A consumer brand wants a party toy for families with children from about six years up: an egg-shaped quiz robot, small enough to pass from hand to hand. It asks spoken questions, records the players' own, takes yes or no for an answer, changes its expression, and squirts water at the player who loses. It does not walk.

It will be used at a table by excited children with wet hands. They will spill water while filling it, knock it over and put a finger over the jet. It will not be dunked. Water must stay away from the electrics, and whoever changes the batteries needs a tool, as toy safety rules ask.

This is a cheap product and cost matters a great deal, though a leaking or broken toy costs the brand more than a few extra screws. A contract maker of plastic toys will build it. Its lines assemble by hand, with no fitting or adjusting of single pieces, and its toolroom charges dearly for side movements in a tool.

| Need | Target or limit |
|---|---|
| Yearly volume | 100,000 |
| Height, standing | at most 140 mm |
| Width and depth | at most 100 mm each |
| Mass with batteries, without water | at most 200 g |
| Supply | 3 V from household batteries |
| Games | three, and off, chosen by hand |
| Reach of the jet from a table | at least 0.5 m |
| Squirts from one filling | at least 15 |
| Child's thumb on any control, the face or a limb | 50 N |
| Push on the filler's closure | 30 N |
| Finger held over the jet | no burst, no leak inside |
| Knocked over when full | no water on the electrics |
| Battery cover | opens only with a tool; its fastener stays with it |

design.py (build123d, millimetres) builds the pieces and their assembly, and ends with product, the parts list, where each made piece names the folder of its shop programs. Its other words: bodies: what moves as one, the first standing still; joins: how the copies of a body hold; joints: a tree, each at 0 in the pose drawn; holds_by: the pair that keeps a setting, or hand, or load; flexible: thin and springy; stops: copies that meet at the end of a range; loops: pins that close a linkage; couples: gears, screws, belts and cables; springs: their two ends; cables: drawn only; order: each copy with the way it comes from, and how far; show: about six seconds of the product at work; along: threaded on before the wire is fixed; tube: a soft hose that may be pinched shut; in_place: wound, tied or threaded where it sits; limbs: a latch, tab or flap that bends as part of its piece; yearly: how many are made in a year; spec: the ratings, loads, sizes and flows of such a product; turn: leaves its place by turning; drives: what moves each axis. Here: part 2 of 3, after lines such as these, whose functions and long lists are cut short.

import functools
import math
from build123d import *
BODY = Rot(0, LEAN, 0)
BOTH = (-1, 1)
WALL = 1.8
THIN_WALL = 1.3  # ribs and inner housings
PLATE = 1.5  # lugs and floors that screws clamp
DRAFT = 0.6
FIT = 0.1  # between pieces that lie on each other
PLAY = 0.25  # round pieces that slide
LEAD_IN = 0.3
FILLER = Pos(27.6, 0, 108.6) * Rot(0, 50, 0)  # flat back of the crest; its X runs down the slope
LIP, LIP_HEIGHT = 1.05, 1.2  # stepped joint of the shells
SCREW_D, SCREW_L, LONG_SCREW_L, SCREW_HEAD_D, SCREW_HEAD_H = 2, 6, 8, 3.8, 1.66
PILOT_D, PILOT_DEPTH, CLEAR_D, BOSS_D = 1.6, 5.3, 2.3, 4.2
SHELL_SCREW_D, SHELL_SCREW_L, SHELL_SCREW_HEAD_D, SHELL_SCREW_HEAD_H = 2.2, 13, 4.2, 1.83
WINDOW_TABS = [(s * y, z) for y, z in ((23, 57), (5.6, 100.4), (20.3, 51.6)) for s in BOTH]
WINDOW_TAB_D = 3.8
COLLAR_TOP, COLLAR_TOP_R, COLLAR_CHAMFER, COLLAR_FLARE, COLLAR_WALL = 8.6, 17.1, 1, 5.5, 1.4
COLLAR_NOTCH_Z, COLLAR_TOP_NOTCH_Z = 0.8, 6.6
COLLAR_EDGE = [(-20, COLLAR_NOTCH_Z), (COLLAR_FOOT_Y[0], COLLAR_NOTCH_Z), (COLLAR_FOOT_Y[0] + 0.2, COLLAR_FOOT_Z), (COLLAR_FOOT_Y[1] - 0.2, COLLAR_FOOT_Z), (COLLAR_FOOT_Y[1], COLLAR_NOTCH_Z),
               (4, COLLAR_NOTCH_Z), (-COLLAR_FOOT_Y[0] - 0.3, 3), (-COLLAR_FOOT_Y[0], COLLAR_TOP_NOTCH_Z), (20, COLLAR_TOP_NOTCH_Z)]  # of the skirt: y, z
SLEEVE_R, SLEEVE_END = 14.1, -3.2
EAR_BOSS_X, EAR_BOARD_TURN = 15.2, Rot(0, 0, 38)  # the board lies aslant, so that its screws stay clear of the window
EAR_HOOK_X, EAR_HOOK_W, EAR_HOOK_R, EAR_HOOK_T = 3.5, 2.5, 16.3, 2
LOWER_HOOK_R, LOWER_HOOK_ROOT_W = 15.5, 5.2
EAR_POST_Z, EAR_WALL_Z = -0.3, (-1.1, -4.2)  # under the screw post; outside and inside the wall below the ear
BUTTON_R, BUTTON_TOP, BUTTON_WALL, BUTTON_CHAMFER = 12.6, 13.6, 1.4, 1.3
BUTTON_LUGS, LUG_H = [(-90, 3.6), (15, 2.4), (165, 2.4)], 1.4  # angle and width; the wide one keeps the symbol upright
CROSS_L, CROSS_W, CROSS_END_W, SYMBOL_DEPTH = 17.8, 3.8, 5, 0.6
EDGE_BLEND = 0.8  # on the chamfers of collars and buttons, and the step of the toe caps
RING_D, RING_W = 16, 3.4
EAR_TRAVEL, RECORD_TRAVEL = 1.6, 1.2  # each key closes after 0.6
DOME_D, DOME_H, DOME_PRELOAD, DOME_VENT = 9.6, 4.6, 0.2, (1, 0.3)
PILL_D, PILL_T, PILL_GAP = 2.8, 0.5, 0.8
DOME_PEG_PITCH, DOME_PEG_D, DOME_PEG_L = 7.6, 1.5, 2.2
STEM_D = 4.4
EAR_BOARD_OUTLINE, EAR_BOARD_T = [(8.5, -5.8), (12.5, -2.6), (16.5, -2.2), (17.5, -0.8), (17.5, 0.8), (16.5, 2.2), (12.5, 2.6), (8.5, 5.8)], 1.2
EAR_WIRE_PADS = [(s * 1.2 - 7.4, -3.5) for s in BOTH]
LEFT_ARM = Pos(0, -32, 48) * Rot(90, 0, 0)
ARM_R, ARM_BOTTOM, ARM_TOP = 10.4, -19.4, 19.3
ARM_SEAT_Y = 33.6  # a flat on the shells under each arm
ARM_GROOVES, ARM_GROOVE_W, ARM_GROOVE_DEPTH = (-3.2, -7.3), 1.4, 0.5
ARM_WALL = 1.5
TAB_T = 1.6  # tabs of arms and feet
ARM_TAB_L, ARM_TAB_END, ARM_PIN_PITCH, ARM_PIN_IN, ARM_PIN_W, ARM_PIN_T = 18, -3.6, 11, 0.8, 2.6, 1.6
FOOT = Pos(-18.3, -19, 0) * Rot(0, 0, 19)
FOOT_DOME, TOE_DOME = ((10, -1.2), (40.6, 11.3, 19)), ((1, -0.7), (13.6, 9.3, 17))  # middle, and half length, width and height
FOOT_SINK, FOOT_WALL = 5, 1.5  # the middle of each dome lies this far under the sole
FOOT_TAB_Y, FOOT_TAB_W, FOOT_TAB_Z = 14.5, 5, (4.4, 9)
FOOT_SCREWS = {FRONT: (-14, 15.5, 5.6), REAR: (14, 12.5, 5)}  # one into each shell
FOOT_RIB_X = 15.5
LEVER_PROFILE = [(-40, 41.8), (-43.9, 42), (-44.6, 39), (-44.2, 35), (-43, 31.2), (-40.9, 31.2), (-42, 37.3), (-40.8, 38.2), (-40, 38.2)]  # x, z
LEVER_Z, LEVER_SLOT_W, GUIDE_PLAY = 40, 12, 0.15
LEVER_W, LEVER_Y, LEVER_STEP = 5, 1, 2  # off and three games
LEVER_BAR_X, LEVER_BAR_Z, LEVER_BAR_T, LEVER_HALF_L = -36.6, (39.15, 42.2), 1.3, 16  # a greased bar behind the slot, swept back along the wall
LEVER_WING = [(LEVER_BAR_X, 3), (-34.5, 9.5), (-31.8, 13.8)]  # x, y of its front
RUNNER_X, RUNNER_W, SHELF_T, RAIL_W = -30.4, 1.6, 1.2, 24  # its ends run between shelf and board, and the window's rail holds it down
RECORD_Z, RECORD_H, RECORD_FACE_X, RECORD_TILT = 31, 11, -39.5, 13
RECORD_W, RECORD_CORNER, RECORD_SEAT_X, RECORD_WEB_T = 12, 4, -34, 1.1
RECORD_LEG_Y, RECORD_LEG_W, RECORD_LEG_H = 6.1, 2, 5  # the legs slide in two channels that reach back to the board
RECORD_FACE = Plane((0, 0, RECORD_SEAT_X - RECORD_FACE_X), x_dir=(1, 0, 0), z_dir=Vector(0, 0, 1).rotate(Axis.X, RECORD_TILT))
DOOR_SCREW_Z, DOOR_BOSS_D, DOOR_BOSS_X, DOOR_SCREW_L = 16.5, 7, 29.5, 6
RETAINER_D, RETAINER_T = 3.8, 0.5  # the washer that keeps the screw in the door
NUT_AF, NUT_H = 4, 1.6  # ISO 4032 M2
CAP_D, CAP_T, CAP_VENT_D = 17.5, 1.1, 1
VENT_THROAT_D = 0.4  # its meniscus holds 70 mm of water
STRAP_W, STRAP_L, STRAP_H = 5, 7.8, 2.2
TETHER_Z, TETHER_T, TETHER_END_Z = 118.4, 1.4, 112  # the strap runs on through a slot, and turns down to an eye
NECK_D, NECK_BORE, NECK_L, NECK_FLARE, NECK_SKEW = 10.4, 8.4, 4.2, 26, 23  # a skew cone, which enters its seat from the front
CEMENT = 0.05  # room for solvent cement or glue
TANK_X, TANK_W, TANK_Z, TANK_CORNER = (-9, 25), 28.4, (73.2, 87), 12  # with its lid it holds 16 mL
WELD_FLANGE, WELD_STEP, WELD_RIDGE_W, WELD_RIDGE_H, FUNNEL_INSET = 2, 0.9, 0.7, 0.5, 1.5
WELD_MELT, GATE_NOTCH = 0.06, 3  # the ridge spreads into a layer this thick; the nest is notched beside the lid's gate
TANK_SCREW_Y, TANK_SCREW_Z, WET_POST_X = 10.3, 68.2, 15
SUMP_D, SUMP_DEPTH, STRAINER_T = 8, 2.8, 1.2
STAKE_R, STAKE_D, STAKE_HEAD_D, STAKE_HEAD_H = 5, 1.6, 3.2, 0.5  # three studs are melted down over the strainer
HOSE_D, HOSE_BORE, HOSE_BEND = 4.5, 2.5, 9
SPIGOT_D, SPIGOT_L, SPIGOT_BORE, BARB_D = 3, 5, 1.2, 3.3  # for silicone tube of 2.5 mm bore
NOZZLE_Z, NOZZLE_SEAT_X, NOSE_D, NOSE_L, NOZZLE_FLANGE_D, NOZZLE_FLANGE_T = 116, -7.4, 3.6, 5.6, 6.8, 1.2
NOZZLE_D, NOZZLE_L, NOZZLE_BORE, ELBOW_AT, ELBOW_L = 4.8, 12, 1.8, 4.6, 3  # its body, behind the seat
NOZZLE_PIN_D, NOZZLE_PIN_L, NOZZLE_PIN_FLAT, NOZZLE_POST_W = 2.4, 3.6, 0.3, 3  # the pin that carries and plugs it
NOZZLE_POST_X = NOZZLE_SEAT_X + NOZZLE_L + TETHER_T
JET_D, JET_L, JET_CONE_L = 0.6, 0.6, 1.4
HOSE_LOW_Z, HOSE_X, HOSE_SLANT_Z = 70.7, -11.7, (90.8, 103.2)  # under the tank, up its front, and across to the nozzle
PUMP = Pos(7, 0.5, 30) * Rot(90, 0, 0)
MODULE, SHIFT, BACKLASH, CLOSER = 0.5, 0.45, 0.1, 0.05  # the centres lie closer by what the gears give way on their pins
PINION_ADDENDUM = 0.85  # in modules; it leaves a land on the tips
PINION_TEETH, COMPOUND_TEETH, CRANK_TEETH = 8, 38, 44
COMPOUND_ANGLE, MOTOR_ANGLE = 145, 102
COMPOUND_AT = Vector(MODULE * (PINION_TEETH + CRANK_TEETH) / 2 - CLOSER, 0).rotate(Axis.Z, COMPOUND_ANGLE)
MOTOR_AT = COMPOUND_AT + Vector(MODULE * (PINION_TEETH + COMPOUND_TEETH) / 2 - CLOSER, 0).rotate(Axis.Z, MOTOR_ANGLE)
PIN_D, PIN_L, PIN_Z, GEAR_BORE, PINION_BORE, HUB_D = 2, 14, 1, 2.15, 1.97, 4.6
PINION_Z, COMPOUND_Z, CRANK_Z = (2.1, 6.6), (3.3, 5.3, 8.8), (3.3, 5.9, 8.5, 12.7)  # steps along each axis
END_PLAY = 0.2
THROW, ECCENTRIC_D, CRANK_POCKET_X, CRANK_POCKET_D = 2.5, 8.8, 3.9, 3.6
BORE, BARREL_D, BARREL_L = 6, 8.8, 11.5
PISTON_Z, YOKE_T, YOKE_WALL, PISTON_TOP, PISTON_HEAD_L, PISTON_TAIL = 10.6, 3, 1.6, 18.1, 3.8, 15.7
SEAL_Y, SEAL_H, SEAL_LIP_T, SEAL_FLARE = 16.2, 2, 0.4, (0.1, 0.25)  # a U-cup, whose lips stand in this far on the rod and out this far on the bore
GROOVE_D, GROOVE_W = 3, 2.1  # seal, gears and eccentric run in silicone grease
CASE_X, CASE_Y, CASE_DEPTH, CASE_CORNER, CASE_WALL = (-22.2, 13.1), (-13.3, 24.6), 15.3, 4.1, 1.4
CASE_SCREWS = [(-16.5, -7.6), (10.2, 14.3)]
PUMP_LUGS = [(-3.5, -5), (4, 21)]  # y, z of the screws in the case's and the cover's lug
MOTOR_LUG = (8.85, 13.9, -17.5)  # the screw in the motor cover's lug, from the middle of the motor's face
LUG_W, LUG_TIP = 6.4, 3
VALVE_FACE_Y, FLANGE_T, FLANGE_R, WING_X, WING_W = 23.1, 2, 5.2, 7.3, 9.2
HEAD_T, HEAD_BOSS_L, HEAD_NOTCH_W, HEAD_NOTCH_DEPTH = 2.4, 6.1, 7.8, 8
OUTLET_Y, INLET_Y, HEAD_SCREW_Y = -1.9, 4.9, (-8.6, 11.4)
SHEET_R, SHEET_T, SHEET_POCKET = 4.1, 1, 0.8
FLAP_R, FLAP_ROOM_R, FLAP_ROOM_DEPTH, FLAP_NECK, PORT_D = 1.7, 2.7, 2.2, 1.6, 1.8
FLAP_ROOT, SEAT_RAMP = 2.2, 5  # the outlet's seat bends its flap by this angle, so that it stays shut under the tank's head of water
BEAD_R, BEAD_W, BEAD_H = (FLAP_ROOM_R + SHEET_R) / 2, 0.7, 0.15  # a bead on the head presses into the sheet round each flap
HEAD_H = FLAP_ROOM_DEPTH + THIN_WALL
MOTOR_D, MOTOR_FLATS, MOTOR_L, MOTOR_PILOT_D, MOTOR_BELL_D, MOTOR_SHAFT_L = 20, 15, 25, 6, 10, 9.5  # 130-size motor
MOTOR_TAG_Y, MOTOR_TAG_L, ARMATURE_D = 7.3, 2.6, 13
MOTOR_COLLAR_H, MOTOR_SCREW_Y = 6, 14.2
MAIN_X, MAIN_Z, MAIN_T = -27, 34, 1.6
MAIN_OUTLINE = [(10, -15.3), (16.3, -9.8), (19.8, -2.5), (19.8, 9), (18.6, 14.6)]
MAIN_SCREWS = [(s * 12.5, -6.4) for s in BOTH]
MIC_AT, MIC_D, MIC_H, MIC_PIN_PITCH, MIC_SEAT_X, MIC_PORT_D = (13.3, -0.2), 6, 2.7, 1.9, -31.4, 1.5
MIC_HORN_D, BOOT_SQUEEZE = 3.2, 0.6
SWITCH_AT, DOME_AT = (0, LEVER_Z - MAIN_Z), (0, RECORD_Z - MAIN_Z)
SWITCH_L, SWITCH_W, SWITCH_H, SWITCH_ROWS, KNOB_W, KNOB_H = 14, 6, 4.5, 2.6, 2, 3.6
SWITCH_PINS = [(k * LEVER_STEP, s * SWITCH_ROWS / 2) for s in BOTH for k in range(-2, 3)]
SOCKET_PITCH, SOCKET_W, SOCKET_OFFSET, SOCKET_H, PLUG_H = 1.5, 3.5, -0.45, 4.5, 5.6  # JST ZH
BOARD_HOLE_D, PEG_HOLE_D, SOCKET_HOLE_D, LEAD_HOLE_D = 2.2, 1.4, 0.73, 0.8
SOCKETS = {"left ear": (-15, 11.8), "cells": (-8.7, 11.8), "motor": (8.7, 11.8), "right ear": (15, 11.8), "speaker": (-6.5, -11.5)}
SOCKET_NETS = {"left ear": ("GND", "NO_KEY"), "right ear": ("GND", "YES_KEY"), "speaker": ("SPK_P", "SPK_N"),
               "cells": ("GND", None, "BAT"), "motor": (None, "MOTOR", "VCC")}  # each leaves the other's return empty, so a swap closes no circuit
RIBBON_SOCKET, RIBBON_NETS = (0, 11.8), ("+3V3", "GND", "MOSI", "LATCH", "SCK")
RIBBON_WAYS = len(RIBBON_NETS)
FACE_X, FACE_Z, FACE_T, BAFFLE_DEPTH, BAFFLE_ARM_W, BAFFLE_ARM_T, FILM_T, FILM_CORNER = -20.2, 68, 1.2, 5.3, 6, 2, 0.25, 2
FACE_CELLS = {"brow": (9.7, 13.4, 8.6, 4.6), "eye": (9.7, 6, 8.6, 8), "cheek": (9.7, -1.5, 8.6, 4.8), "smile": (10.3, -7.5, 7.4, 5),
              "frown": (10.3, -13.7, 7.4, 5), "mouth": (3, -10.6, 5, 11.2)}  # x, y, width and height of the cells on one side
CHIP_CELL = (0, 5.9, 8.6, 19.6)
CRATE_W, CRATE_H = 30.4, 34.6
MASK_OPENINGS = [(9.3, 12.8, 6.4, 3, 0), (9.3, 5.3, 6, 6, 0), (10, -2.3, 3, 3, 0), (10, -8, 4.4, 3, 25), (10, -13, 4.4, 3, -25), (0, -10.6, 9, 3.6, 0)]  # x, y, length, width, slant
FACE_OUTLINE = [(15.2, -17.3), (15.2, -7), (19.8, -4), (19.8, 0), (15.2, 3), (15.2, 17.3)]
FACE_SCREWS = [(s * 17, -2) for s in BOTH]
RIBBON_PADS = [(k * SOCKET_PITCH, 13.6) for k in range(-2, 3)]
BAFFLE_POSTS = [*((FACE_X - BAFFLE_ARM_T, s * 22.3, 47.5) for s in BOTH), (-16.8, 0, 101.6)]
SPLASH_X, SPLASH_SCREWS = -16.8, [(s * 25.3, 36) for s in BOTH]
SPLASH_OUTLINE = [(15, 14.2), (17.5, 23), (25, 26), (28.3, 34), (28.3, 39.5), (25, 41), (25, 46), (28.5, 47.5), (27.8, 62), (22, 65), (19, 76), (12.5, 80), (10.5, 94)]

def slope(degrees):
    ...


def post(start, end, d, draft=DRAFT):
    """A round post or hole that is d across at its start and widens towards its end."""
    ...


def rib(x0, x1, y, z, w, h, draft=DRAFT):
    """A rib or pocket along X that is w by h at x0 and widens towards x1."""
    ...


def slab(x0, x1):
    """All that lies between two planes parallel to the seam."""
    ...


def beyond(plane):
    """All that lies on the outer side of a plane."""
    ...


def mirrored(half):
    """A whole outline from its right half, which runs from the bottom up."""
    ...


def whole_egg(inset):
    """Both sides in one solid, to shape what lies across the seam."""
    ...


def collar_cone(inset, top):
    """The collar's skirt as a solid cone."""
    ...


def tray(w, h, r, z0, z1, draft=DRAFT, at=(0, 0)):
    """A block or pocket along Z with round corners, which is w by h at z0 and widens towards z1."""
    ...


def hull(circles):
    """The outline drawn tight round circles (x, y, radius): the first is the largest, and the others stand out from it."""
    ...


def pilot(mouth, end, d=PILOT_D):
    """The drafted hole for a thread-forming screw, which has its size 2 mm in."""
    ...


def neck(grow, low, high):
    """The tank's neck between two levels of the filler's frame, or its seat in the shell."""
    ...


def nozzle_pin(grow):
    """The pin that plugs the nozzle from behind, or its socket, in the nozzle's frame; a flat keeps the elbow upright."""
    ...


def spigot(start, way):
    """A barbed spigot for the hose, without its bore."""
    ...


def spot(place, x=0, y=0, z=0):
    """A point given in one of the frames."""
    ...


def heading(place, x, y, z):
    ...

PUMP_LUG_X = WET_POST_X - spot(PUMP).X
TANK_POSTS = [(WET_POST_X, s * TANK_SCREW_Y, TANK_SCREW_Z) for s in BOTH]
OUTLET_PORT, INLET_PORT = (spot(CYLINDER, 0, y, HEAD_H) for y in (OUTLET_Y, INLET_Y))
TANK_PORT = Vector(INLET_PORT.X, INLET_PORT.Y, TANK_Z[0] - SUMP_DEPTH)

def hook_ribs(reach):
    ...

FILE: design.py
def make_ear_collar():
    under, bore_r = COLLAR_TOP - PLATE, BUTTON_R + PLAY
    outside, inside = EAR_WALL_Z
    root = SLEEVE_R - 0.65
    with BuildPart() as hooks:  # the shells' walls slide between each hook and the web over it
        with BuildSketch(Plane.YZ):
            Polygon((-11, under), (-20, under), (-20, outside), (-root, outside), (-root, inside),
                    (-LOWER_HOOK_R, inside), (-LOWER_HOOK_R, inside - EAR_HOOK_T), (-11, inside - EAR_HOOK_T), align=None)
            Polygon((11, under), (11, EAR_POST_Z - EAR_HOOK_T), (20, EAR_POST_Z - EAR_HOOK_T), (20, EAR_POST_Z), (root, EAR_POST_Z),
                    (root, COLLAR_TOP_NOTCH_Z), (20, COLLAR_TOP_NOTCH_Z), (20, under), align=None)
        extrude(amount=EAR_HOOK_X + EAR_HOOK_W, both=True)
        add(hook_ribs(EAR_HOOK_R), mode=Mode.INTERSECT)
    with BuildPart() as roots:  # the sleeve runs on beside the lower hooks
        add([tray(LOWER_HOOK_ROOT_W, SLEEVE_R, 0, inside - EAR_HOOK_T, SLEEVE_END, at=(s * (EAR_HOOK_X - 1 + LOWER_HOOK_ROOT_W / 2), -SLEEVE_R)) for s in BOTH])
        add(post((0, 0, SLEEVE_END), (0, 0, inside - EAR_HOOK_T), 2 * SLEEVE_R - 0.2, -0.8), mode=Mode.INTERSECT)
    with BuildPart() as collar:
        add(collar_cone(0, COLLAR_TOP))
        chamfer(collar.edges().sort_by(Axis.Z)[-1], COLLAR_CHAMFER)
        fillet(collar.edges().filter_by(GeomType.CIRCLE).sort_by(Axis.Z)[-2:], EDGE_BLEND)
        add(collar_cone(COLLAR_WALL, under), mode=Mode.SUBTRACT)
        with BuildSketch(Plane.YZ):  # notches of the skirt
            Polygon(*COLLAR_EDGE, (20, -8), (-20, -8), align=None)
        extrude(amount=20, both=True, mode=Mode.SUBTRACT)
        add(post((0, 0, SLEEVE_END), (0, 0, under + 0.2), 2 * SLEEVE_R - 0.2, 0.7))  # sleeve, bosses
        add([EAR_BOARD_TURN * post((s * EAR_BOSS_X, 0, SLEEVE_END), (s * EAR_BOSS_X, 0, under + 0.2), BOSS_D - 0.2) & collar_cone(0.3, COLLAR_TOP) for s in BOTH])
        add([hooks.part, roots.part])
        add(post((0, 0, COLLAR_TOP), (0, 0, SLEEVE_END - 4), 2 * bore_r - 0.2, 0.7), mode=Mode.SUBTRACT)
        for angle, w in BUTTON_LUGS:
            with Locations(Rot(0, 0, angle) * Pos(bore_r, 0, SLEEVE_END + EAR_TRAVEL + LUG_H)):
                Box(4, w + 2 * PLAY, 5, align=(Align.CENTER, Align.CENTER, Align.MAX), mode=Mode.SUBTRACT)
        add([EAR_BOARD_TURN * pilot((s * EAR_BOSS_X, 0, SLEEVE_END), (s * EAR_BOSS_X, 0, under - 1)) for s in BOTH], mode=Mode.SUBTRACT)
    return collar.part


def ear_button(symbol):
    rim, under = SLEEVE_END + EAR_TRAVEL, BUTTON_TOP - BUTTON_WALL - 0.3
    stem_end = SLEEVE_END + DOME_H - DOME_PRELOAD
    with BuildPart() as button:
        add(post((0, 0, rim), (0, 0, BUTTON_TOP), 2 * BUTTON_R, -DRAFT))
        chamfer(button.edges().sort_by(Axis.Z)[-1], BUTTON_CHAMFER * 0.6, BUTTON_CHAMFER)
        fillet(button.edges().filter_by(GeomType.CIRCLE).sort_by(Axis.Z)[-2:], EDGE_BLEND)
        for angle, w in BUTTON_LUGS:
            with Locations(Rot(0, 0, angle) * Pos(SLEEVE_R - 0.2, 0, rim)):
                Box(2.2, w, LUG_H, align=(Align.MAX, Align.CENTER, Align.MIN))
        add(post((0, 0, rim), (0, 0, under), 2 * (BUTTON_R - BUTTON_WALL), -DRAFT), mode=Mode.SUBTRACT)
        add(post((0, 0, stem_end), (0, 0, under), STEM_D))
        add(post((0, 0, stem_end), (0, 0, under), STEM_D - 2.2, -DRAFT), mode=Mode.SUBTRACT)
        fillet([e for e in button.edges().filter_by(GeomType.CIRCLE) if abs(e.center().Z - under) < FIT], 0.5)
        extrude(Pos(0, 0, BUTTON_TOP) * symbol, amount=SYMBOL_DEPTH, dir=(0, 0, -1), mode=Mode.SUBTRACT)
    return button.part


def make_no_button():
    with BuildSketch() as cross:
        with PolarLocations(0, 4, start_angle=45):
            Polygon((0, -CROSS_W / 2), (CROSS_L / 2, -CROSS_END_W / 2), (CROSS_L / 2, CROSS_END_W / 2), (0, CROSS_W / 2), align=None)
        Circle(CROSS_L / 2, mode=Mode.INTERSECT)
        fillet(cross.vertices(), 0.5)
    return ear_button(cross.sketch)


def make_yes_button():
    with BuildSketch() as circle:
        Circle(RING_D / 2)
        Circle(RING_D / 2 - RING_W, mode=Mode.SUBTRACT)
    return ear_button(circle.sketch)


def teardrop(inset):
    """The arm's body, turned about its long axis: a ball with a long nose."""
    r, middle = ARM_R - inset, ARM_BOTTOM + ARM_R
    with BuildPart() as body:
        with BuildSketch(Plane((0, middle, 0), x_dir=(0, 1, 0), z_dir=(-1, 0, 0))):
            with BuildLine():
                EllipticalCenterArc((0, 0), ARM_TOP - middle - inset, r, 0, arc_size=90)
                CenterArc((0, 0), r, 90, 90)
                Line((-r, 0), (ARM_TOP - middle - inset, 0))
            make_face()
        revolve(axis=Axis.Y)
    return body.part


def arm_pin_holes(reach):
    return [rib(-TAB_T, reach, s * ARM_PIN_PITCH / 2, -ARM_PIN_IN, ARM_PIN_T + FIT, ARM_PIN_W + FIT) for s in BOTH]


def make_arm():
    seat = ARM_SEAT_Y + FIT + spot(LEFT_ARM).Y
    with BuildPart() as grooves:
        for y in ARM_GROOVES:
            with BuildSketch(Plane.XZ.offset(-y)):
                Circle(ARM_R + 2)
            extrude(amount=ARM_GROOVE_W / 2, both=True)
        add(teardrop(ARM_GROOVE_DEPTH), mode=Mode.SUBTRACT)
    with BuildPart() as arm:
        add(teardrop(0))
        add([grooves.part, teardrop(ARM_WALL)], mode=Mode.SUBTRACT)
        split(bisect_by=Plane.XY.offset(seat), keep=Keep.TOP)
        add(tray(TAB_T - 0.1, ARM_TAB_L - 0.1, 0, ARM_TAB_END, ARM_R) & teardrop(ARM_WALL * 0.7))  # the tab that the shells trap
        add(arm_pin_holes(TAB_T), mode=Mode.SUBTRACT)
    return arm.part


def dome(shape, inset=0, start=-20):
    """Part of the left foot, from a line across it. What is inset runs on under the sole."""
    middle, halves = shape
    with BuildPart() as body:
        Sphere(1, rotation=(0, 90, 0))
        scale(by=tuple(half - inset for half in halves), about=(0, 0, 0))
    return FOOT * ((Pos(*middle, -FOOT_SINK) * body.part) & Solid.make_wedge(80, 30, 40, 0.5, 0, 80, 40, Plane((start, 20, -inset), x_dir=(1, 0, 0), z_dir=(0, -1, 0))))


@functools.cache
def make_left_foot():
    seats, up = [spot(BODY, x, -y, z) for x, y, z in FOOT_SCREWS.values()], heading(BODY, 0, 0, LONG_SCREW_L)
    with BuildPart() as room:  # the hollow, with its bosses and rib
        add([dome(FOOT_DOME, FOOT_WALL, FOOT_WALL), dome(TOE_DOME, FOOT_WALL)])
        add([BODY * whole_egg(-FIT - FOOT_WALL), *(post(seat, seat + up, SCREW_HEAD_D + 0.6, 13) for seat in seats), FOOT * tray(1, 30, 0, -2, 16, at=(FOOT_RIB_X, 0))], mode=Mode.SUBTRACT)
    with BuildPart() as foot:
        add(dome(FOOT_DOME, 0, 0))
        step = foot.faces().filter_by(GeomType.PLANE).sort_by(Axis.X)[0]
        fillet([edge for edge in step.edges() if edge.center().Z > 1], EDGE_BLEND)
        add(dome(TOE_DOME))
        add(BODY * whole_egg(-FIT), mode=Mode.SUBTRACT)
        add(room.part, mode=Mode.SUBTRACT)
        add(tray(TAB_T - 0.1, FOOT_TAB_W, 0, *FOOT_TAB_Z[::-1], at=(spot(BODY, z=7).X, -FOOT_TAB_Y)) & (BODY * whole_egg(-FOOT_WALL / 2)))  # its key in the seam
        add([post(seat + (0.3, 0, -1), seat + (0.3, 0, LONG_SCREW_L), CLEAR_D + 0.3, 0) for seat in seats], mode=Mode.SUBTRACT)
        add([post(seat, seat - up / 3, SCREW_HEAD_D + 0.4, 13) for seat in seats], mode=Mode.SUBTRACT)
    return foot.part


def make_right_foot():
    with BuildPart() as foot:
        add(mirror(make_left_foot(), about=Plane.XZ, mode=Mode.PRIVATE))
    return foot.part


def lever_back():
    """The rear face of the lever's bar, from its middle to one runner: x, y."""
    (x0, y0), (x1, y1), _ = LEVER_WING
    return [(x0 + LEVER_BAR_T, y0 - 0.4), (x1 + LEVER_BAR_T + 0.3, y1 - 0.4), (RUNNER_X + 0.8, LEVER_HALF_L - RUNNER_W), (MAIN_X - GUIDE_PLAY, LEVER_HALF_L - RUNNER_W + FIT)]


def make_selector_lever():
    low, high = LEVER_BAR_Z
    end = MAIN_X - GUIDE_PLAY
    half = [*LEVER_WING, (RUNNER_X, LEVER_HALF_L - FIT), (end, LEVER_HALF_L), *reversed(lever_back())]
    with BuildPart() as bar:  # with a fork for the switch's knob, and a runner at each end
        with BuildSketch(Plane.XY.offset(low - SHELF_T)):
            Polygon(*half, *((x, -y) for x, y in reversed(half)), align=None)
        extrude(amount=high - low + SHELF_T, dir=(0, 0, 1))
        add([rib(MAIN_X - SWITCH_H - PLAY, LEVER_BAR_X + 0.5, s * (KNOB_W + 2 * FIT + LEVER_BAR_T) / 2 + s * FIT, LEVER_Z, LEVER_BAR_T - FIT, 2 * (high - low), 1) for s in BOTH])
        add(rib(LEVER_BAR_X, end, 0, (low + high) / 2, 2 * LEVER_HALF_L + 2, high - low - 2 * FIT) + rib(RUNNER_X, end, 0, low - 0.3, 2 * LEVER_HALF_L + 2, SHELF_T + 0.4), mode=Mode.INTERSECT)
    with BuildPart() as lever:
        with BuildSketch(Plane.XZ) as side:
            Polygon(*LEVER_PROFILE[1:], (LEVER_BAR_X - 0.4, low), (LEVER_BAR_X + 0.5, low + 0.2), (LEVER_BAR_X + 0.5, high - FIT), align=None)
            fillet([v for v in side.vertices() if v.X < -43.5], 1)
        extrude(amount=LEVER_W, both=True)
        add(rib(LEVER_PROFILE[2][0] - 1, LEVER_BAR_X + 1, 0, LEVER_Z, LEVER_W - 0.2, 4 * LEVER_W), mode=Mode.INTERSECT)
        fillet([e for e in lever.edges() if e.bounding_box().max.X < -42.9 and abs(e.center().Y) > 2], 0.7)
        add(bar.part)
    return lever.part


def make_record_button():
    """Its Z points out of the belly from the seat of its legs."""
    height = RECORD_SEAT_X - RECORD_FACE_X
    stem_end = RECORD_SEAT_X - MAIN_X + DOME_H - DOME_PRELOAD
    with BuildPart() as web:  # from leg to leg, crossed by the stem that presses the dome
        add([tray(2 * RECORD_LEG_Y, RECORD_WEB_T, 0, stem_end + 0.6, height + 3), tray(RECORD_WEB_T + FIT, STEM_D - 0.8, 0, stem_end, height + 3)])
        split(bisect_by=RECORD_FACE.offset(-PLATE / 2), keep=Keep.BOTTOM)
        add([post((s * RECORD_W, 0, 0), (s * RECORD_W, 0, height + 3), RECORD_W + THIN_WALL, 0) for s in BOTH], mode=Mode.SUBTRACT)
    with BuildPart() as room:
        add(tray(RECORD_W - 2 * THIN_WALL, RECORD_H - 2 * THIN_WALL, RECORD_CORNER - THIN_WALL, -1, height + 3, -1))
        split(bisect_by=RECORD_FACE.offset(-PLATE), keep=Keep.BOTTOM)
        fillet(room.faces().sort_by(Axis.Z)[-1].edges(), 0.5)
    with BuildPart() as button:
        add(tray(RECORD_W, RECORD_H, RECORD_CORNER, 0, height + 3, -1))
        split(bisect_by=RECORD_FACE, keep=Keep.BOTTOM)
        fillet(button.faces().sort_by(Axis.Z)[-1].edges(), 1)
        add(room.part, mode=Mode.SUBTRACT)
        add([tray(RECORD_LEG_W - FIT, RECORD_LEG_H - FIT, 0, RECORD_SEAT_X - MAIN_X + RECORD_TRAVEL, 0, at=(s * RECORD_LEG_Y, 0)) for s in BOTH])
        add(web.part)
    return button.part


def tether_eye():
    """The eye is stretched over its pin. It lies along the plug, and so aslant on the pin"""
    with BuildPart() as eye:
        with BuildSketch(Plane((NOZZLE_POST_X - TETHER_T / 2, 0, NOZZLE_Z - NOZZLE_PIN_FLAT / 2), heading(FILLER, 1, 0, 0), heading(FILLER, 0, 0, 1))):
            RectangleRounded(NOZZLE_PIN_D + 2 * FIT, NOZZLE_PIN_D - FIT, 0.8)
        extrude(amount=NOZZLE_PIN_D, both=True)
    return eye.part


def make_filler_cap():
    edge, plug_r, plug_l = -CAP_D / 2, NECK_BORE / 2, NECK_L - 0.4
    front, top = NOZZLE_POST_X - TETHER_T, TETHER_Z + TETHER_T
    with BuildPart() as tether:  # its eye lies on the nozzle's pin, shut in between post and nozzle
        with BuildSketch(Plane.XZ) as side:
            Polygon((front, TETHER_END_Z), (NOZZLE_POST_X, TETHER_END_Z), (NOZZLE_POST_X, TETHER_Z), (30, TETHER_Z), (30, top), (front, top), align=None)
            fillet(side.vertices().group_by(Axis.X)[0].sort_by(Axis.Y)[-1], TETHER_T - 0.4)
        extrude(amount=STRAP_W / 2, both=True)
        split(bisect_by=Plane(FILLER).offset(CAP_T / 2), keep=Keep.BOTTOM)
        add(tether_eye() & slab(front, NOZZLE_POST_X), mode=Mode.SUBTRACT)
    with BuildPart() as cap:
        with BuildSketch(Plane.XZ):  # disc, and the hollow plug with its sealing bead
            Polygon((VENT_THROAT_D / 2, 0), (plug_r - 1.2, 0), (plug_r - 1.1, -plug_l), (plug_r - 0.3, -plug_l), (plug_r + 0.2, -plug_l + 1.3), (plug_r, -plug_l + 2), (plug_r, 0),
                    (-edge, 0), (-edge, CAP_T - 0.3), (-edge - 0.4, CAP_T), (CAP_VENT_D / 2, CAP_T + 0.3), align=None)
        revolve(axis=Axis.Z)
        with BuildSketch(Plane.XZ):
            with BuildLine():
                Polyline((edge - 0.6, 1), (edge + 1, 1), (edge + 1, 0), (edge - STRAP_L, 0), (edge - STRAP_L, 0.6))
                ThreePointArc((edge - STRAP_L, 0.6), (edge - STRAP_L / 2, STRAP_H), (edge - 0.6, 1))
            make_face()
        extrude(amount=STRAP_W / 2, both=True)
        add(FILLER.inverse() * tether.part)
    return cap.part


def nozzle_bore():
    """The water's way along the nozzle, which narrows to the jet."""
    throat = NOSE_L - JET_L
    with BuildPart() as bore:
        with BuildSketch(Plane.XZ):
            Polygon((0, -NOZZLE_L), (NOZZLE_BORE / 2, -NOZZLE_L), (NOZZLE_BORE / 2 - 0.2, throat - JET_CONE_L), (JET_D / 2, throat), (JET_D / 2, NOSE_L), (0, NOSE_L), align=None)
        revolve(axis=Axis.Z)
        add(nozzle_pin(CEMENT))
    return bore.part


def elbow_bore():
    return post((-ELBOW_L - SPIGOT_L, 0, -ELBOW_AT), (0, 0, -ELBOW_AT), SPIGOT_BORE, -DRAFT)


def make_nozzle():
    """Its Z points along the jet from the flange's seat, and its X up"""
    r, nose, flange = NOZZLE_D / 2, NOSE_D / 2, NOZZLE_FLANGE_D / 2
    with BuildPart() as nozzle:
        with BuildSketch(Plane.XZ):
            Polygon((0, -NOZZLE_L), (r, -NOZZLE_L), (r, -NOZZLE_FLANGE_T), (flange, -NOZZLE_FLANGE_T), (flange, 0), (nose, 0), (nose, NOSE_L - 0.8), (nose - 0.5, NOSE_L), (0, NOSE_L), align=None)
        revolve(axis=Axis.Z)
        add([post((0, 0, -ELBOW_AT), (-ELBOW_L, 0, -ELBOW_AT), NOZZLE_D - 0.8, 0), spigot((-ELBOW_L, 0, -ELBOW_AT), (-1, 0, 0))])
        add([nozzle_bore(), elbow_bore()], mode=Mode.SUBTRACT)
    return nozzle.part


# ---- The pump


def gear_outline(teeth, shift, tooth_at):
    """Involute teeth of 20 degrees, one of which points at an angle."""
    pitch = MODULE * teeth / 2
    base, root, tip = pitch * math.cos(math.radians(20)), pitch - MODULE * (1.25 - shift), pitch + MODULE * ((PINION_ADDENDUM if teeth == PINION_TEETH else 1) + shift)
    involute = lambda r: math.sqrt((r / base) ** 2 - 1) - math.acos(base / r)
    half = lambda r: math.degrees((MODULE * (math.pi / 2 + 2 * shift * slope(20)) - BACKLASH / 2) / (2 * pitch) + involute(pitch) - involute(max(r, base)))
    flank = lambda k, side: [Vector(r, 0).rotate(Axis.Z, tooth_at + k * 360 / teeth + side * half(r)) for r in (root, base, (base + tip) / 2, tip)]
    edges = []
    for k in range(teeth):
        up, down = flank(k, -1), flank(k, 1)[::-1]
        edges += [Edge.make_line(*up[:2]), Edge.make_three_point_arc(*up[1:]), Edge.make_line(up[-1], down[0]),
                  Edge.make_three_point_arc(*down[:3]), Edge.make_line(*down[2:]), Edge.make_line(down[-1], flank(k + 1, -1)[0])]
    return Face(Wire(edges))

def make_pinion():
    low, high = PINION_Z
    with BuildPart() as pinion:
        with BuildSketch():
            add(gear_outline(PINION_TEETH, SHIFT, MOTOR_ANGLE + 180))
            Circle(PINION_BORE / 2, mode=Mode.SUBTRACT)
        extrude(amount=high - low)
        chamfer(pinion.edges().filter_by(GeomType.CIRCLE).sort_by_distance((0, 0, 0))[0], LEAD_IN)
    return pinion.part


def make_compound_gear():
    low, step, high = COMPOUND_Z
    with BuildPart() as gear:
        with BuildSketch(Plane.XY.offset(low)):
            add(gear_outline(COMPOUND_TEETH, -SHIFT, MOTOR_ANGLE + 180 / COMPOUND_TEETH))
        extrude(amount=step - low)
        with BuildSketch(Plane.XY.offset(step)):
            add(gear_outline(PINION_TEETH, SHIFT, COMPOUND_ANGLE + 180))
        extrude(amount=high - step)
        Hole(GEAR_BORE / 2, depth=2 * high)
    return gear.part


def make_crank_gear():
    hub, low, high, top = CRANK_Z
    with BuildPart() as gear:
        with BuildSketch(Plane.XY.offset(low)):
            add(gear_outline(CRANK_TEETH, -SHIFT, COMPOUND_ANGLE + 180 / CRANK_TEETH))
        extrude(amount=high - low)
        add(post((0, 0, hub), (0, 0, low), HUB_D, 0))
        add(post((THROW, 0, top), (THROW, 0, high), ECCENTRIC_D - 0.05))
        add(post((CRANK_POCKET_X, 0, high), (CRANK_POCKET_X, 0, top), CRANK_POCKET_D), mode=Mode.SUBTRACT)
        Hole(GEAR_BORE / 2, depth=2 * top)
    return gear.part


def case_body(inset, z0, z1, draft):
    (x0, x1), (y0, y1) = CASE_X, CASE_Y
    return tray(x1 - x0 - 2 * inset, y1 - y0 - 2 * inset, CASE_CORNER - inset, z0, z1, draft, at=((x0 + x1) / 2, (y0 + y1) / 2))


def motor_body(grow, z0, z1, draft=DRAFT):
    """The motor's round can with its two flats, grown all round; it widens towards z1."""
    return post((0, 0, z0), (0, 0, z1), MOTOR_D + 2 * grow, draft) & tray(MOTOR_FLATS + 2 * grow, 2 * MOTOR_D, 0, z0, z1, draft)


def lug(length, web=0):
    """A foot that stands on a screw post at X = 0. It reaches down from its root, is forked for the screw, and may have a web on one side."""
    with BuildPart() as foot:
        add(tray(PLATE - 2 * LUG_TIP * slope(DRAFT), LUG_W + web, 0, -LUG_TIP, length, at=(-PLATE / 2, -web / 2)))
        with BuildSketch(Plane.YZ):
            Circle(CLEAR_D / 2)
            Polygon((CLEAR_D / 2, 0), (-CLEAR_D / 2, 0), (-CLEAR_D / 2 - FIT, -LUG_TIP), (CLEAR_D / 2 + FIT, -LUG_TIP), align=None)
        extrude(amount=2 * PLATE, both=True, mode=Mode.SUBTRACT)
    return foot.part


def make_gear_case():
    lug_y, lug_z = PUMP_LUGS[0]
    nut = spot(PUMP.inverse(), DOOR_BOSS_X - PLATE - NUT_H - 2 * FIT, 0, DOOR_SCREW_Z + NUT_AF / 2)
    wing_y, wing_z = VALVE_FACE_Y - FLANGE_T / 2, PISTON_Z - WING_W / 2 - FIT
    with BuildPart() as case:
        add(case_body(0, 0, CASE_DEPTH, -DRAFT))
        add(tray(nut.X - CASE_X[1] + CASE_CORNER, THIN_WALL, 0, 0, 2 * THIN_WALL, 0, at=((nut.X + CASE_X[1] - CASE_CORNER) / 2, nut.Y)))  # keeps the door's nut in its pocket
        with Locations(MOTOR_AT):
            add(motor_body(FIT + THIN_WALL, -MOTOR_COLLAR_H, PLATE))
            add(tray(BOSS_D, 2 * MOTOR_SCREW_Y + BOSS_D, BOSS_D / 2 - FIT, -MOTOR_COLLAR_H, PLATE))
            add(motor_body(FIT, 0, -MOTOR_COLLAR_H), mode=Mode.SUBTRACT)
            add(post((0, 0, 0), (0, 0, PLATE), MOTOR_PILOT_D + FIT, 0), mode=Mode.SUBTRACT)
            add(Compound([pilot((0, s * MOTOR_SCREW_Y, -MOTOR_COLLAR_H), (0, s * MOTOR_SCREW_Y, 0)) for s in BOTH]), mode=Mode.SUBTRACT)
        add(case_body(CASE_WALL, PLATE, CASE_DEPTH, DRAFT), mode=Mode.SUBTRACT)
        with Locations((0, 0), COMPOUND_AT):  # bosses for the gears' pins
            add(post((0, 0, PLATE), (0, 0, COMPOUND_Z[0] - END_PLAY), HUB_D, 0))
            add(post((0, 0, PIN_Z), (0, 0, COMPOUND_Z[0] - END_PLAY), PIN_D + 0.04, 0), mode=Mode.SUBTRACT)
            add(Solid.make_cone(PIN_D / 2 - FIT, PIN_D / 2 + LEAD_IN, LEAD_IN + FIT, Plane.XY.offset(COMPOUND_Z[0] - END_PLAY - LEAD_IN - FIT)), mode=Mode.SUBTRACT)
        with Locations(*CASE_SCREWS):
            add(post((0, 0, CASE_DEPTH), (0, 0, PLATE), BOSS_D - 0.2))
            add(pilot((0, 0, CASE_DEPTH), (0, 0, CASE_DEPTH - 1.3 * PILOT_DEPTH)), mode=Mode.SUBTRACT)
            add(post((0, 0, 0), (0, 0, MOTOR_COLLAR_H), PIN_D, -DRAFT), mode=Mode.SUBTRACT)  # cored from the other side
        add([tray(2 * THIN_WALL + 0.6, FLANGE_T + 2, 0, CASE_DEPTH, PLATE, at=(s * (WING_X - 0.1), wing_y - 0.3)) for s in BOTH])  # channels for the cylinder's wings
        add(tray(2 * (WING_X + FIT), FLANGE_T + FIT, 0, wing_z, CASE_DEPTH, at=(0, wing_y)), mode=Mode.SUBTRACT)
        add(tray(2 * (FLANGE_R + PLAY), 2 * FLANGE_T + 2, 0, PLATE, CASE_DEPTH, at=(0, CASE_Y[1] - 1)), mode=Mode.SUBTRACT)
        add(tray(HEAD_NOTCH_W, 2 * HEAD_NOTCH_DEPTH, 1, 0, PLATE, 0, at=(0, CASE_Y[1])), mode=Mode.SUBTRACT)
        add(tray(YOKE_T + PLAY, 4, 0, PISTON_Z - (YOKE_T + PLAY) / 2, CASE_DEPTH, at=(0, CASE_Y[0])), mode=Mode.SUBTRACT)  # guide of the piston's tail
        with Locations((PUMP_LUG_X, lug_y, lug_z)):
            add(lug(-lug_z))
    return case.part


def make_gear_cover():
    top, rim = CASE_DEPTH + PLATE, CASE_DEPTH - LIP_HEIGHT
    lug_y, lug_z = PUMP_LUGS[1]
    with BuildPart() as cover:
        add(case_body(CASE_WALL - 0.05, rim, CASE_DEPTH, 0))  # the rim that locates it in the case
        add([case_body(CASE_WALL + 1, rim, CASE_DEPTH, 0), tray(24, 16, 0, rim, CASE_DEPTH, 0, at=(2, CASE_Y[1] - 6))], mode=Mode.SUBTRACT)
        add(case_body(FIT, CASE_DEPTH, top, 0))
        add(tray(YOKE_T, 2, 0, PISTON_Z + (YOKE_T + PLAY) / 2, CASE_DEPTH, at=(0, CASE_Y[0] + CASE_WALL)))  # shuts the guide of the piston's tail
        for at, end in (((0, 0), CRANK_Z[-1]), (COMPOUND_AT, COMPOUND_Z[-1])):
            with Locations(at):
                add(post((0, 0, end + END_PLAY), (0, 0, CASE_DEPTH), HUB_D))
                add(post((0, 0, PIN_Z + PIN_L + PLAY), (0, 0, end + END_PLAY), PIN_D + FIT / 2), mode=Mode.SUBTRACT)
                add(Solid.make_cone(PIN_D / 2 + LEAD_IN, PIN_D / 2, LEAD_IN, Plane.XY.offset(end + END_PLAY)), mode=Mode.SUBTRACT)
        add(tray(2 * (FLANGE_R + PLAY), 2 * HEAD_NOTCH_DEPTH, 1, CASE_DEPTH, top, 0, at=(0, CASE_Y[1])), mode=Mode.SUBTRACT)
        with Locations(*((*at, top) for at in CASE_SCREWS)):
            Hole(CLEAR_D / 2, depth=PLATE)
        with Locations(Pos(PUMP_LUG_X, lug_y, lug_z) * Rot(180, 0, 0)):
            add(lug(lug_z - top))
    return cover.part


def make_motor_cover():
    end, rim = -MOTOR_L - FIT, -MOTOR_COLLAR_H
    with BuildPart() as cover:
        add(motor_body(FIT + THIN_WALL - 0.1, end - THIN_WALL, rim))
        with BuildSketch(Plane.XY.offset(rim)):
            SlotCenterToCenter(2 * MOTOR_SCREW_Y, BOSS_D + 1.4, rotation=90)
            with Locations(*((0, s * MOTOR_SCREW_Y) for s in BOTH)):
                Circle(CLEAR_D / 2, mode=Mode.SUBTRACT)
        extrude(amount=-PLATE)
        with Locations(MOTOR_LUG):
            add(lug(rim - MOTOR_LUG[2], MOTOR_LUG[1] - LUG_W / 2 - MOTOR_FLATS / 2 + 0.9))
        add(motor_body(FIT, end, rim), mode=Mode.SUBTRACT)
        with BuildSketch(Plane.XY.offset(end)):  # for the motor's end bell and tags
            Circle(MOTOR_BELL_D / 2 + PLAY)
            SlotCenterToCenter(2 * MOTOR_TAG_Y, 3.6, rotation=90)
        extrude(amount=-THIN_WALL, mode=Mode.SUBTRACT)
    return cover.part


def make_piston():
    slot = ECCENTRIC_D + PLAY
    r, crown, low = BORE / 2 - 0.15, BORE / 2 - SEAL_LIP_T, PISTON_TOP - PISTON_HEAD_L
    with BuildPart() as piston:
        with BuildSketch():  # cross slot for the eccentric, rod and tail
            with Locations((0, (low + 0.5 - PISTON_TAIL) / 2)):
                Rectangle(YOKE_T, low + 0.5 + PISTON_TAIL)
            SlotCenterToCenter(2 * (THROW + FIT), slot + 2 * YOKE_WALL)
            SlotCenterToCenter(2 * (THROW + FIT), slot, mode=Mode.SUBTRACT)
        extrude(amount=YOKE_T / 2, both=True)
        with BuildSketch():  # head, with the groove for the seal; its crown is narrower, and lets the water in between the lips
            Polygon((0, low), (r, low), (r, SEAL_Y - GROOVE_W / 2), (GROOVE_D / 2, SEAL_Y - GROOVE_W / 2), (GROOVE_D / 2, SEAL_Y + GROOVE_W / 2),
                    (crown, SEAL_Y + GROOVE_W / 2), (crown, PISTON_TOP - LEAD_IN), (crown - LEAD_IN, PISTON_TOP), (0, PISTON_TOP), align=None)
        revolve(axis=Axis.Y)
    return piston.part


def valve_slot(r):
    """The outline round both ports."""
    with BuildSketch() as outline:
        with Locations((0, (OUTLET_Y + INLET_Y) / 2)):
            SlotCenterToCenter(INLET_Y - OUTLET_Y, 2 * r, rotation=90)
    return outline.sketch


def flange_outline():
    with BuildSketch() as outline:
        add(valve_slot(FLANGE_R))
        add([hull([(0, port, FLANGE_R), (0, screw, BOSS_D / 2 + 0.2)]) for port, screw in zip((OUTLET_Y, INLET_Y), HEAD_SCREW_Y)])
    return outline.sketch


def make_cylinder():
    under = -SHEET_POCKET - FLAP_ROOM_DEPTH - THIN_WALL
    with BuildPart() as cylinder:
        with BuildSketch():
            add(flange_outline())
            Rectangle(2 * WING_X, WING_W)
        extrude(amount=-FLANGE_T)
        add(post((0, 0, -BARREL_L), (0, 0, -FLANGE_T), BARREL_D - 0.2))
        with BuildSketch(Plane.XY.offset(-FLANGE_T)):  # under the inlet's flap
            add(hull([(0, INLET_Y, FLAP_ROOM_R + 1.1), (0, HEAD_SCREW_Y[1], BOSS_D / 2)]))
        extrude(amount=under + FLANGE_T)
        add([post((0, y, -HEAD_BOSS_L), (0, y, -FLANGE_T), BOSS_D - 0.2) for y in HEAD_SCREW_Y])
        add(tray(THIN_WALL, -HEAD_SCREW_Y[0], 0, -HEAD_BOSS_L, -FLANGE_T, at=(0, HEAD_SCREW_Y[0] / 2)))  # rib from the free boss to the barrel
        with BuildSketch(Plane.XZ):
            Polygon((0, -FLANGE_T), (0, -BARREL_L), (BORE / 2 + LEAD_IN, -BARREL_L), (BORE / 2 + 0.04, 1 - BARREL_L), (BORE / 2 - 0.04, -FLANGE_T), align=None)
        revolve(axis=Axis.Z, mode=Mode.SUBTRACT)
        extrude(valve_slot(SHEET_R + FIT), amount=SHEET_POCKET, dir=(0, 0, -1), mode=Mode.SUBTRACT)
        with Locations((0, INLET_Y)):
            Hole(FLAP_ROOM_R, depth=SHEET_POCKET + FLAP_ROOM_DEPTH)
        seat = Plane((FLAP_ROOT, OUTLET_Y, -SHEET_POCKET), z_dir=Vector(0, 0, 1).rotate(Axis.Y, SEAT_RAMP))
        add(post((0, OUTLET_Y, -SHEET_POCKET), (0, OUTLET_Y, 0), 2 * FLAP_R - 0.3, 0) - beyond(seat))
        with Locations((0, OUTLET_Y)):
            Hole(PORT_D / 2, depth=FLANGE_T)
        with Locations(*((0, y) for y in HEAD_SCREW_Y)):
            Hole(PILOT_D / 2, depth=HEAD_BOSS_L)
    return cylinder.part


def make_valve_sheet():
    """The gasket between cylinder and head, with a flap over each port. Each flap's neck is thinned on the side that it lifts to."""
    with BuildPart() as sheet:
        with BuildSketch():
            add(valve_slot(SHEET_R))
            with Locations((0, OUTLET_Y), (0, INLET_Y)):
                Circle(FLAP_ROOM_R, mode=Mode.SUBTRACT)
                Circle(FLAP_R)
                Rectangle(FLAP_ROOM_R + 0.2, FLAP_NECK, align=(Align.MIN, Align.CENTER))
        extrude(amount=SHEET_T / 2, both=True)
        for y, side in ((OUTLET_Y, 1), (INLET_Y, -1)):
            with BuildSketch(Plane((0, y, 0))):
                Circle(FLAP_ROOM_R)
                Circle(FLAP_R, mode=Mode.SUBTRACT)
            extrude(amount=side * SHEET_T, mode=Mode.SUBTRACT)
    return sheet.part


def make_valve_head():
    with BuildPart() as bead:
        with BuildSketch(Plane.XZ):
            with Locations((BEAD_R, -BEAD_H / 2)):
                Trapezoid(BEAD_W, BEAD_H, 45, rotation=180)
        revolve(axis=Axis.Z)
    with BuildPart() as head:
        extrude(flange_outline(), amount=HEAD_T, dir=(0, 0, 1))
        with BuildSketch(Plane.XY.offset(HEAD_T)):
            add(hull([(0, OUTLET_Y, FLAP_ROOM_R + THIN_WALL), (0, INLET_Y, HOSE_D / 2)]))
        extrude(amount=HEAD_H - HEAD_T)
        with Locations((0, OUTLET_Y), (0, INLET_Y)):
            add([spigot((0, 0, HEAD_H), (0, 0, 1)), bead.part])
            Hole(SPIGOT_BORE / 2, depth=HEAD_H + SPIGOT_L)
        with Locations((0, OUTLET_Y)):
            Hole(FLAP_ROOM_R, depth=FLAP_ROOM_DEPTH)
        with Locations(*((0, y) for y in HEAD_SCREW_Y)):
            Hole(CLEAR_D / 2, depth=HEAD_T)
    return head.part


# ---- Tank and splash wall


def tank_section(inset, front=0):
    """The tank's outline at its rim; its front may be set further back."""
    x0, x1 = TANK_X
    with BuildSketch(Plane(((x0 + front + x1) / 2, 0, TANK_Z[1]))) as section:
        RectangleRounded(x1 - x0 - front - 2 * inset, TANK_W - 2 * inset, TANK_CORNER - inset)
    return section.sketch


def tank_body(inset, top, bottom, draft=-DRAFT):
    x0, x1 = TANK_X
    return tray(x1 - x0 - 2 * inset, TANK_W - 2 * inset, TANK_CORNER - inset, top, bottom, draft, at=((x0 + x1) / 2, 0))


def make_tank(moulded=False):
    """As it is with the strainer staked in and the lid welded on. As moulded it has tall studs, and the ridge that melts in the weld."""
    bottom, rim = TANK_Z
    floor = bottom + THIN_WALL
    nest, stake_d = (rim - WELD_MELT, STAKE_D) if moulded else (rim, STAKE_HEAD_D)
    with BuildPart() as tank:
        add(tank_body(0, rim, bottom))
        add(tank_body(-WELD_FLANGE - FIT - WELD_STEP, rim + WELD_STEP, rim - PLATE, 0))  # the horn bears under this flange; the lid lies in a nest
        with BuildSketch(Plane((HOSE_X, OUTLET_PORT.Y, rim - PLATE))):  # the hose snaps into this eye
            Circle(HOSE_D / 2 + THIN_WALL)
        extrude(amount=PLATE)
        with BuildSketch(Plane((HOSE_X, OUTLET_PORT.Y, rim - PLATE))):
            Circle(HOSE_D / 2 + FIT / 2)
            Rectangle(HOSE_D, 0.75 * HOSE_D, rotation=35, align=(Align.MAX, Align.CENTER))
        extrude(amount=PLATE + WELD_STEP, mode=Mode.SUBTRACT)
        add([tank_body(-WELD_FLANGE - FIT, rim + WELD_STEP, nest, 0), tank_body(THIN_WALL, rim, floor)], mode=Mode.SUBTRACT)
        add(tray(GATE_NOTCH, GATE_NOTCH, 0, nest, rim + 2 * WELD_STEP, at=(sum(TANK_X) / 2, TANK_W / 2 + WELD_FLANGE + WELD_STEP)), mode=Mode.SUBTRACT)
        if moulded:
            add(tank_body(-(WELD_FLANGE + WELD_RIDGE_W) / 2, nest, nest + WELD_RIDGE_H, -30) - tank_body(-(WELD_FLANGE - WELD_RIDGE_W) / 2, nest, nest + WELD_RIDGE_H, 30))
        with Locations(*TANK_POSTS):
            add(lug(bottom - TANK_SCREW_Z))
        with Locations((TANK_PORT.X, TANK_PORT.Y, 0)):  # sump, with a seat for the strainer
            add(post((0, 0, TANK_PORT.Z), (0, 0, bottom), SUMP_D + 2.2, 0))
            add(spigot((0, 0, TANK_PORT.Z), (0, 0, -1)))
            add(post((0, 0, floor - STRAINER_T), (0, 0, floor), SUMP_D + FIT, 0), mode=Mode.SUBTRACT)
            add(post((0, 0, floor - SUMP_DEPTH), (0, 0, floor), SUMP_D - 1, 0), mode=Mode.SUBTRACT)
            add(post((0, 0, TANK_PORT.Z - SPIGOT_L), (0, 0, floor), SPIGOT_BORE, 0), mode=Mode.SUBTRACT)
            with PolarLocations(STAKE_R, 3, start_angle=90):
                add(post((0, 0, floor), (0, 0, floor + STAKE_HEAD_H * (STAKE_HEAD_D / stake_d) ** 2), stake_d, 0))
    return tank.part


def funnel(inset):
    """From the tank's rim up to the foot of the neck, in the filler's frame."""
    foot = WALL + FIT
    d = NECK_D + 2 * foot * slope(NECK_FLARE) - 2 * inset
    with BuildPart() as body:
        with BuildSketch(Plane((-foot * slope(NECK_SKEW), 0, -foot - inset))) as top:
            RectangleRounded(d + 0.4, d + 0.4, d / 2)
        loft([FILLER.inverse() * tank_section(inset + FUNNEL_INSET, 0.7 * inset - FUNNEL_INSET - PLATE), top.sketch], ruled=True)
    return body.part


def make_tank_lid():
    """Its neck is cemented into the rear shell, flush with the flat: that seals the filler, and takes the push on the cap."""
    with BuildPart() as lid:
        add([funnel(0), neck(0, -WALL - FIT, 0)])
        add(FILLER.inverse() * tank_body(-WELD_FLANGE, TANK_Z[1], TANK_Z[1] + PLATE, 0))
        add(funnel(THIN_WALL), mode=Mode.SUBTRACT)
        add(post((0, 0, -WALL - FIT - THIN_WALL), (0, 0, 0), NECK_BORE - 0.05), mode=Mode.SUBTRACT)
        add(Solid.make_cone(NECK_BORE / 2 - FIT, NECK_BORE / 2 + LEAD_IN, 2 * LEAD_IN, Plane.XY.offset(-2 * LEAD_IN)), mode=Mode.SUBTRACT)
    return lid.part


def make_splash_wall():
    with BuildPart() as wall:
        with BuildSketch() as outline:
            Polygon(*mirrored(SPLASH_OUTLINE), align=None)
            fillet(outline.vertices(), 1.2)
            with Locations(*SPLASH_SCREWS):
                Circle(CLEAR_D / 2, mode=Mode.SUBTRACT)
        extrude(amount=THIN_WALL)
    return wall.part


# ---- Face, keys and boards


def make_light_baffle():
    (_, post_y, post_z), (top_x, _, top_z) = BAFFLE_POSTS[1:]
    stud_y, stud_z = WINDOW_TABS[1]
    step, head = FACE_X - top_x, top_z - FACE_Z
    with BuildPart() as baffle:
        add(tray(CRATE_W, CRATE_H, 1.5, 0, BAFFLE_DEPTH, -DRAFT))
        add(tray(2 * FACE_SCREWS[1][0] + BOSS_D, BOSS_D, BOSS_D / 2 - FIT, BAFFLE_DEPTH, 0, at=(0, FACE_SCREWS[1][1])))
        with BuildSketch():  # lower arms, which also hold the window in by its studs
            add([hull([(s * (CRATE_W / 2 + 2), 2.5 - CRATE_H / 2, 4), (s * post_y, post_z - FACE_Z, 2.8), (s * stud_y, stud_z - FACE_Z, 2)]) for s in BOTH])
        extrude(amount=BAFFLE_ARM_T)
        with BuildSketch(Plane.YZ):  # upper arm, stepped back under the brow
            Polygon((CRATE_H / 2 - 1, 0), (head - 7.9, 0), (head - 3.9, step - BAFFLE_ARM_T), (head, step - BAFFLE_ARM_T),
                    (head, step), (head - 3.1, step), (head - 7.1, BAFFLE_ARM_T), (CRATE_H / 2 - 1, BAFFLE_ARM_T), align=None)
        extrude(amount=BAFFLE_ARM_W / 2, both=True)
        with BuildSketch(Plane((0, head - 0.2, step))):
            RectangleRounded(2 * WINDOW_TABS[3][0] + WINDOW_TAB_D, 5.8, 1.5)
        extrude(amount=-BAFFLE_ARM_T)
        cells = [CHIP_CELL, *((s * x, y, w, h) for x, y, w, h in FACE_CELLS.values() for s in BOTH)]
        add([tray(w, h, 0, 0, BAFFLE_DEPTH, at=(x, y)) for x, y, w, h in cells], mode=Mode.SUBTRACT)
        add([pilot((*at, 0), (*at, BAFFLE_DEPTH)) for at in FACE_SCREWS], mode=Mode.SUBTRACT)
        with Locations(*((y, z - FACE_Z) for _, y, z in BAFFLE_POSTS)):
            Hole(CLEAR_D / 2, depth=2 * BAFFLE_DEPTH)
    return baffle.part


def make_diffuser():
    with BuildPart() as film:
        with BuildSketch():
            RectangleRounded(CRATE_W, CRATE_H, FILM_CORNER)
        extrude(amount=FILM_T)
    return film.part


def make_face_mask():
    with BuildPart() as mask:
        with BuildSketch():
            RectangleRounded(CRATE_W, CRATE_H, FILM_CORNER)
            for x, y, length, width, angle in MASK_OPENINGS:
                for s in BOTH if x else (1,):
                    with Locations((s * x, y)):
                        SlotOverall(length, width, rotation=s * angle, mode=Mode.SUBTRACT) if length > width else Circle(width / 2, mode=Mode.SUBTRACT)
        extrude(amount=FILM_T)
    return mask.part


def make_key_dome():
    """The spring of a button; it is moulded on to the carbon pill that closes the contact."""
    with BuildPart() as dome:
        with BuildSketch(Plane.XZ):
            Polygon((0, PILL_GAP + PILL_T), (PILL_D / 2, PILL_GAP + PILL_T), (PILL_D / 2, 2.2), (2.3, 2.2), (2.9, 1), (2.9, 0), (DOME_D / 2, 0), (DOME_D / 2, 1), (3.55, 1), (2.75, 2.6),
                    (STEM_D / 2, 2.9), (STEM_D / 2, DOME_H), (0, DOME_H), align=None)
        revolve(axis=Axis.Z)
        Box(DOME_D + 1, *DOME_VENT, align=(Align.CENTER, Align.CENTER, Align.MIN), mode=Mode.SUBTRACT)  # lets the air out
        with Locations(*((0, s * DOME_PEG_PITCH / 2) for s in BOTH)):
            Cylinder(DOME_PEG_D / 2, DOME_PEG_L, align=(Align.CENTER, Align.CENTER, Align.MAX))
    return dome.part


def make_microphone_boot():
    length = MAIN_X - MIC_SEAT_X + BOOT_SQUEEZE
    with BuildPart() as boot:
        with BuildSketch(Plane.XZ):
            Polygon((MIC_D / 2 - FIT, 0), (MIC_D / 2 + 0.8, 0), (MIC_D / 2 + 0.8, MIC_H + 0.9), (MIC_HORN_D / 2 + 1, length), (MIC_HORN_D / 2, length), (MIC_HORN_D / 2 + 0.8, MIC_H),
                    (MIC_D / 2 - FIT, MIC_H), align=None)
        revolve(axis=Axis.Z)
    return boot.part


def socket_pins(at, ways):
    return [(at[0] + (k - (ways - 1) / 2) * SOCKET_PITCH, at[1]) for k in range(ways)]


def socket_spots(ways):
    return [at for name, at in SOCKETS.items() if len(SOCKET_NETS[name]) == ways]


def wired_pins(name):
    nets = SOCKET_NETS[name]
    return [pin for pin, net in zip(socket_pins(SOCKETS[name], len(nets)), nets) if net]


def dome_pegs(at):
    return [(at[0], at[1] + s * DOME_PEG_PITCH / 2) for s in BOTH]


def bare_board(outline, thickness, holes):
    """A board from its outline, and lists of holes by their diameters."""
    with BuildPart() as board:
        with BuildSketch():
            add(outline)
            for d, spots in holes.items():
                with Locations(*spots):
                    Circle(d / 2, mode=Mode.SUBTRACT)
        extrude(amount=thickness)
    return board.part


def make_main_board():
    with BuildSketch() as outline:
        Polygon(*mirrored(MAIN_OUTLINE), align=None)
    sockets = [pin for name, at in SOCKETS.items() for pin in socket_pins(at, len(SOCKET_NETS[name]))] + socket_pins(RIBBON_SOCKET, RIBBON_WAYS)
    leads = [(SWITCH_AT[0] + x, SWITCH_AT[1] + y) for x, y in SWITCH_PINS] + [(MIC_AT[0] + s * MIC_PIN_PITCH / 2, MIC_AT[1]) for s in BOTH]
    return bare_board(outline.sketch, MAIN_T, {BOARD_HOLE_D: MAIN_SCREWS, PEG_HOLE_D: dome_pegs(DOME_AT), SOCKET_HOLE_D: sockets, LEAD_HOLE_D: leads})


def make_face_board():
    with BuildSketch() as outline:
        Polygon(*mirrored(FACE_OUTLINE), align=None)
    return bare_board(outline.sketch, FACE_T, {BOARD_HOLE_D: FACE_SCREWS, LEAD_HOLE_D: RIBBON_PADS})


def make_ear_board():
    with BuildSketch() as outline:
        Polygon(*mirrored(EAR_BOARD_OUTLINE), align=None)
    return bare_board(outline.sketch, EAR_BOARD_T, {BOARD_HOLE_D: [(s * EAR_BOSS_X, 0) for s in BOTH], PEG_HOLE_D: dome_pegs((0, 0)), LEAD_HOLE_D: EAR_WIRE_PADS})


# ---- Bought pieces


def cross_recess(top, d):
    with BuildPart() as recess:
        with BuildSketch(Plane.XY.offset(top)):
            for angle in (0, 90):
                Rectangle(0.55 * d, 0.13 * d, rotation=angle)
        extrude(amount=-0.25 * d)
    return recess.part


def pan_screw(d, length, head_d, head_h, tip_d, tip_l):
    with BuildPart() as screw:
        with BuildSketch(Plane.XZ):
            Polygon((0, -length), (tip_d / 2, -length), (d / 2, tip_l - length), (d / 2, 0), (head_d / 2, 0), (head_d / 2, 0.55 * head_h), (head_d / 3, head_h), (0, head_h), align=None)
        revolve(axis=Axis.Z)
        add(cross_recess(head_h, head_d), mode=Mode.SUBTRACT)
    return screw.part


def make_inner_screw():
    return pan_screw(SCREW_D, SCREW_L, SCREW_HEAD_D, SCREW_HEAD_H, 0.4, 0.8 * SCREW_D)


def make_long_screw():
    return pan_screw(SCREW_D, LONG_SCREW_L, SCREW_HEAD_D, SCREW_HEAD_H, 0.4, 0.8 * SCREW_D)


def make_shell_screw():
    return pan_screw(SHELL_SCREW_D, SHELL_SCREW_L, SHELL_SCREW_HEAD_D, SHELL_SCREW_HEAD_H, 0.4, 0.8 * SHELL_SCREW_D)


def make_door_screw():
    return pan_screw(SCREW_D, DOOR_SCREW_L, NUT_AF, NUT_H, 1.5, 0.25)  # ISO 7045 M2


def make_screw_retainer():
    """Its bore is drawn as the screw's thread widens it"""
    with BuildPart() as washer:
        with BuildSketch():
            Circle(RETAINER_D / 2)
            Circle(SCREW_D / 2 - 0.03, mode=Mode.SUBTRACT)
        extrude(amount=RETAINER_T)
    return washer.part
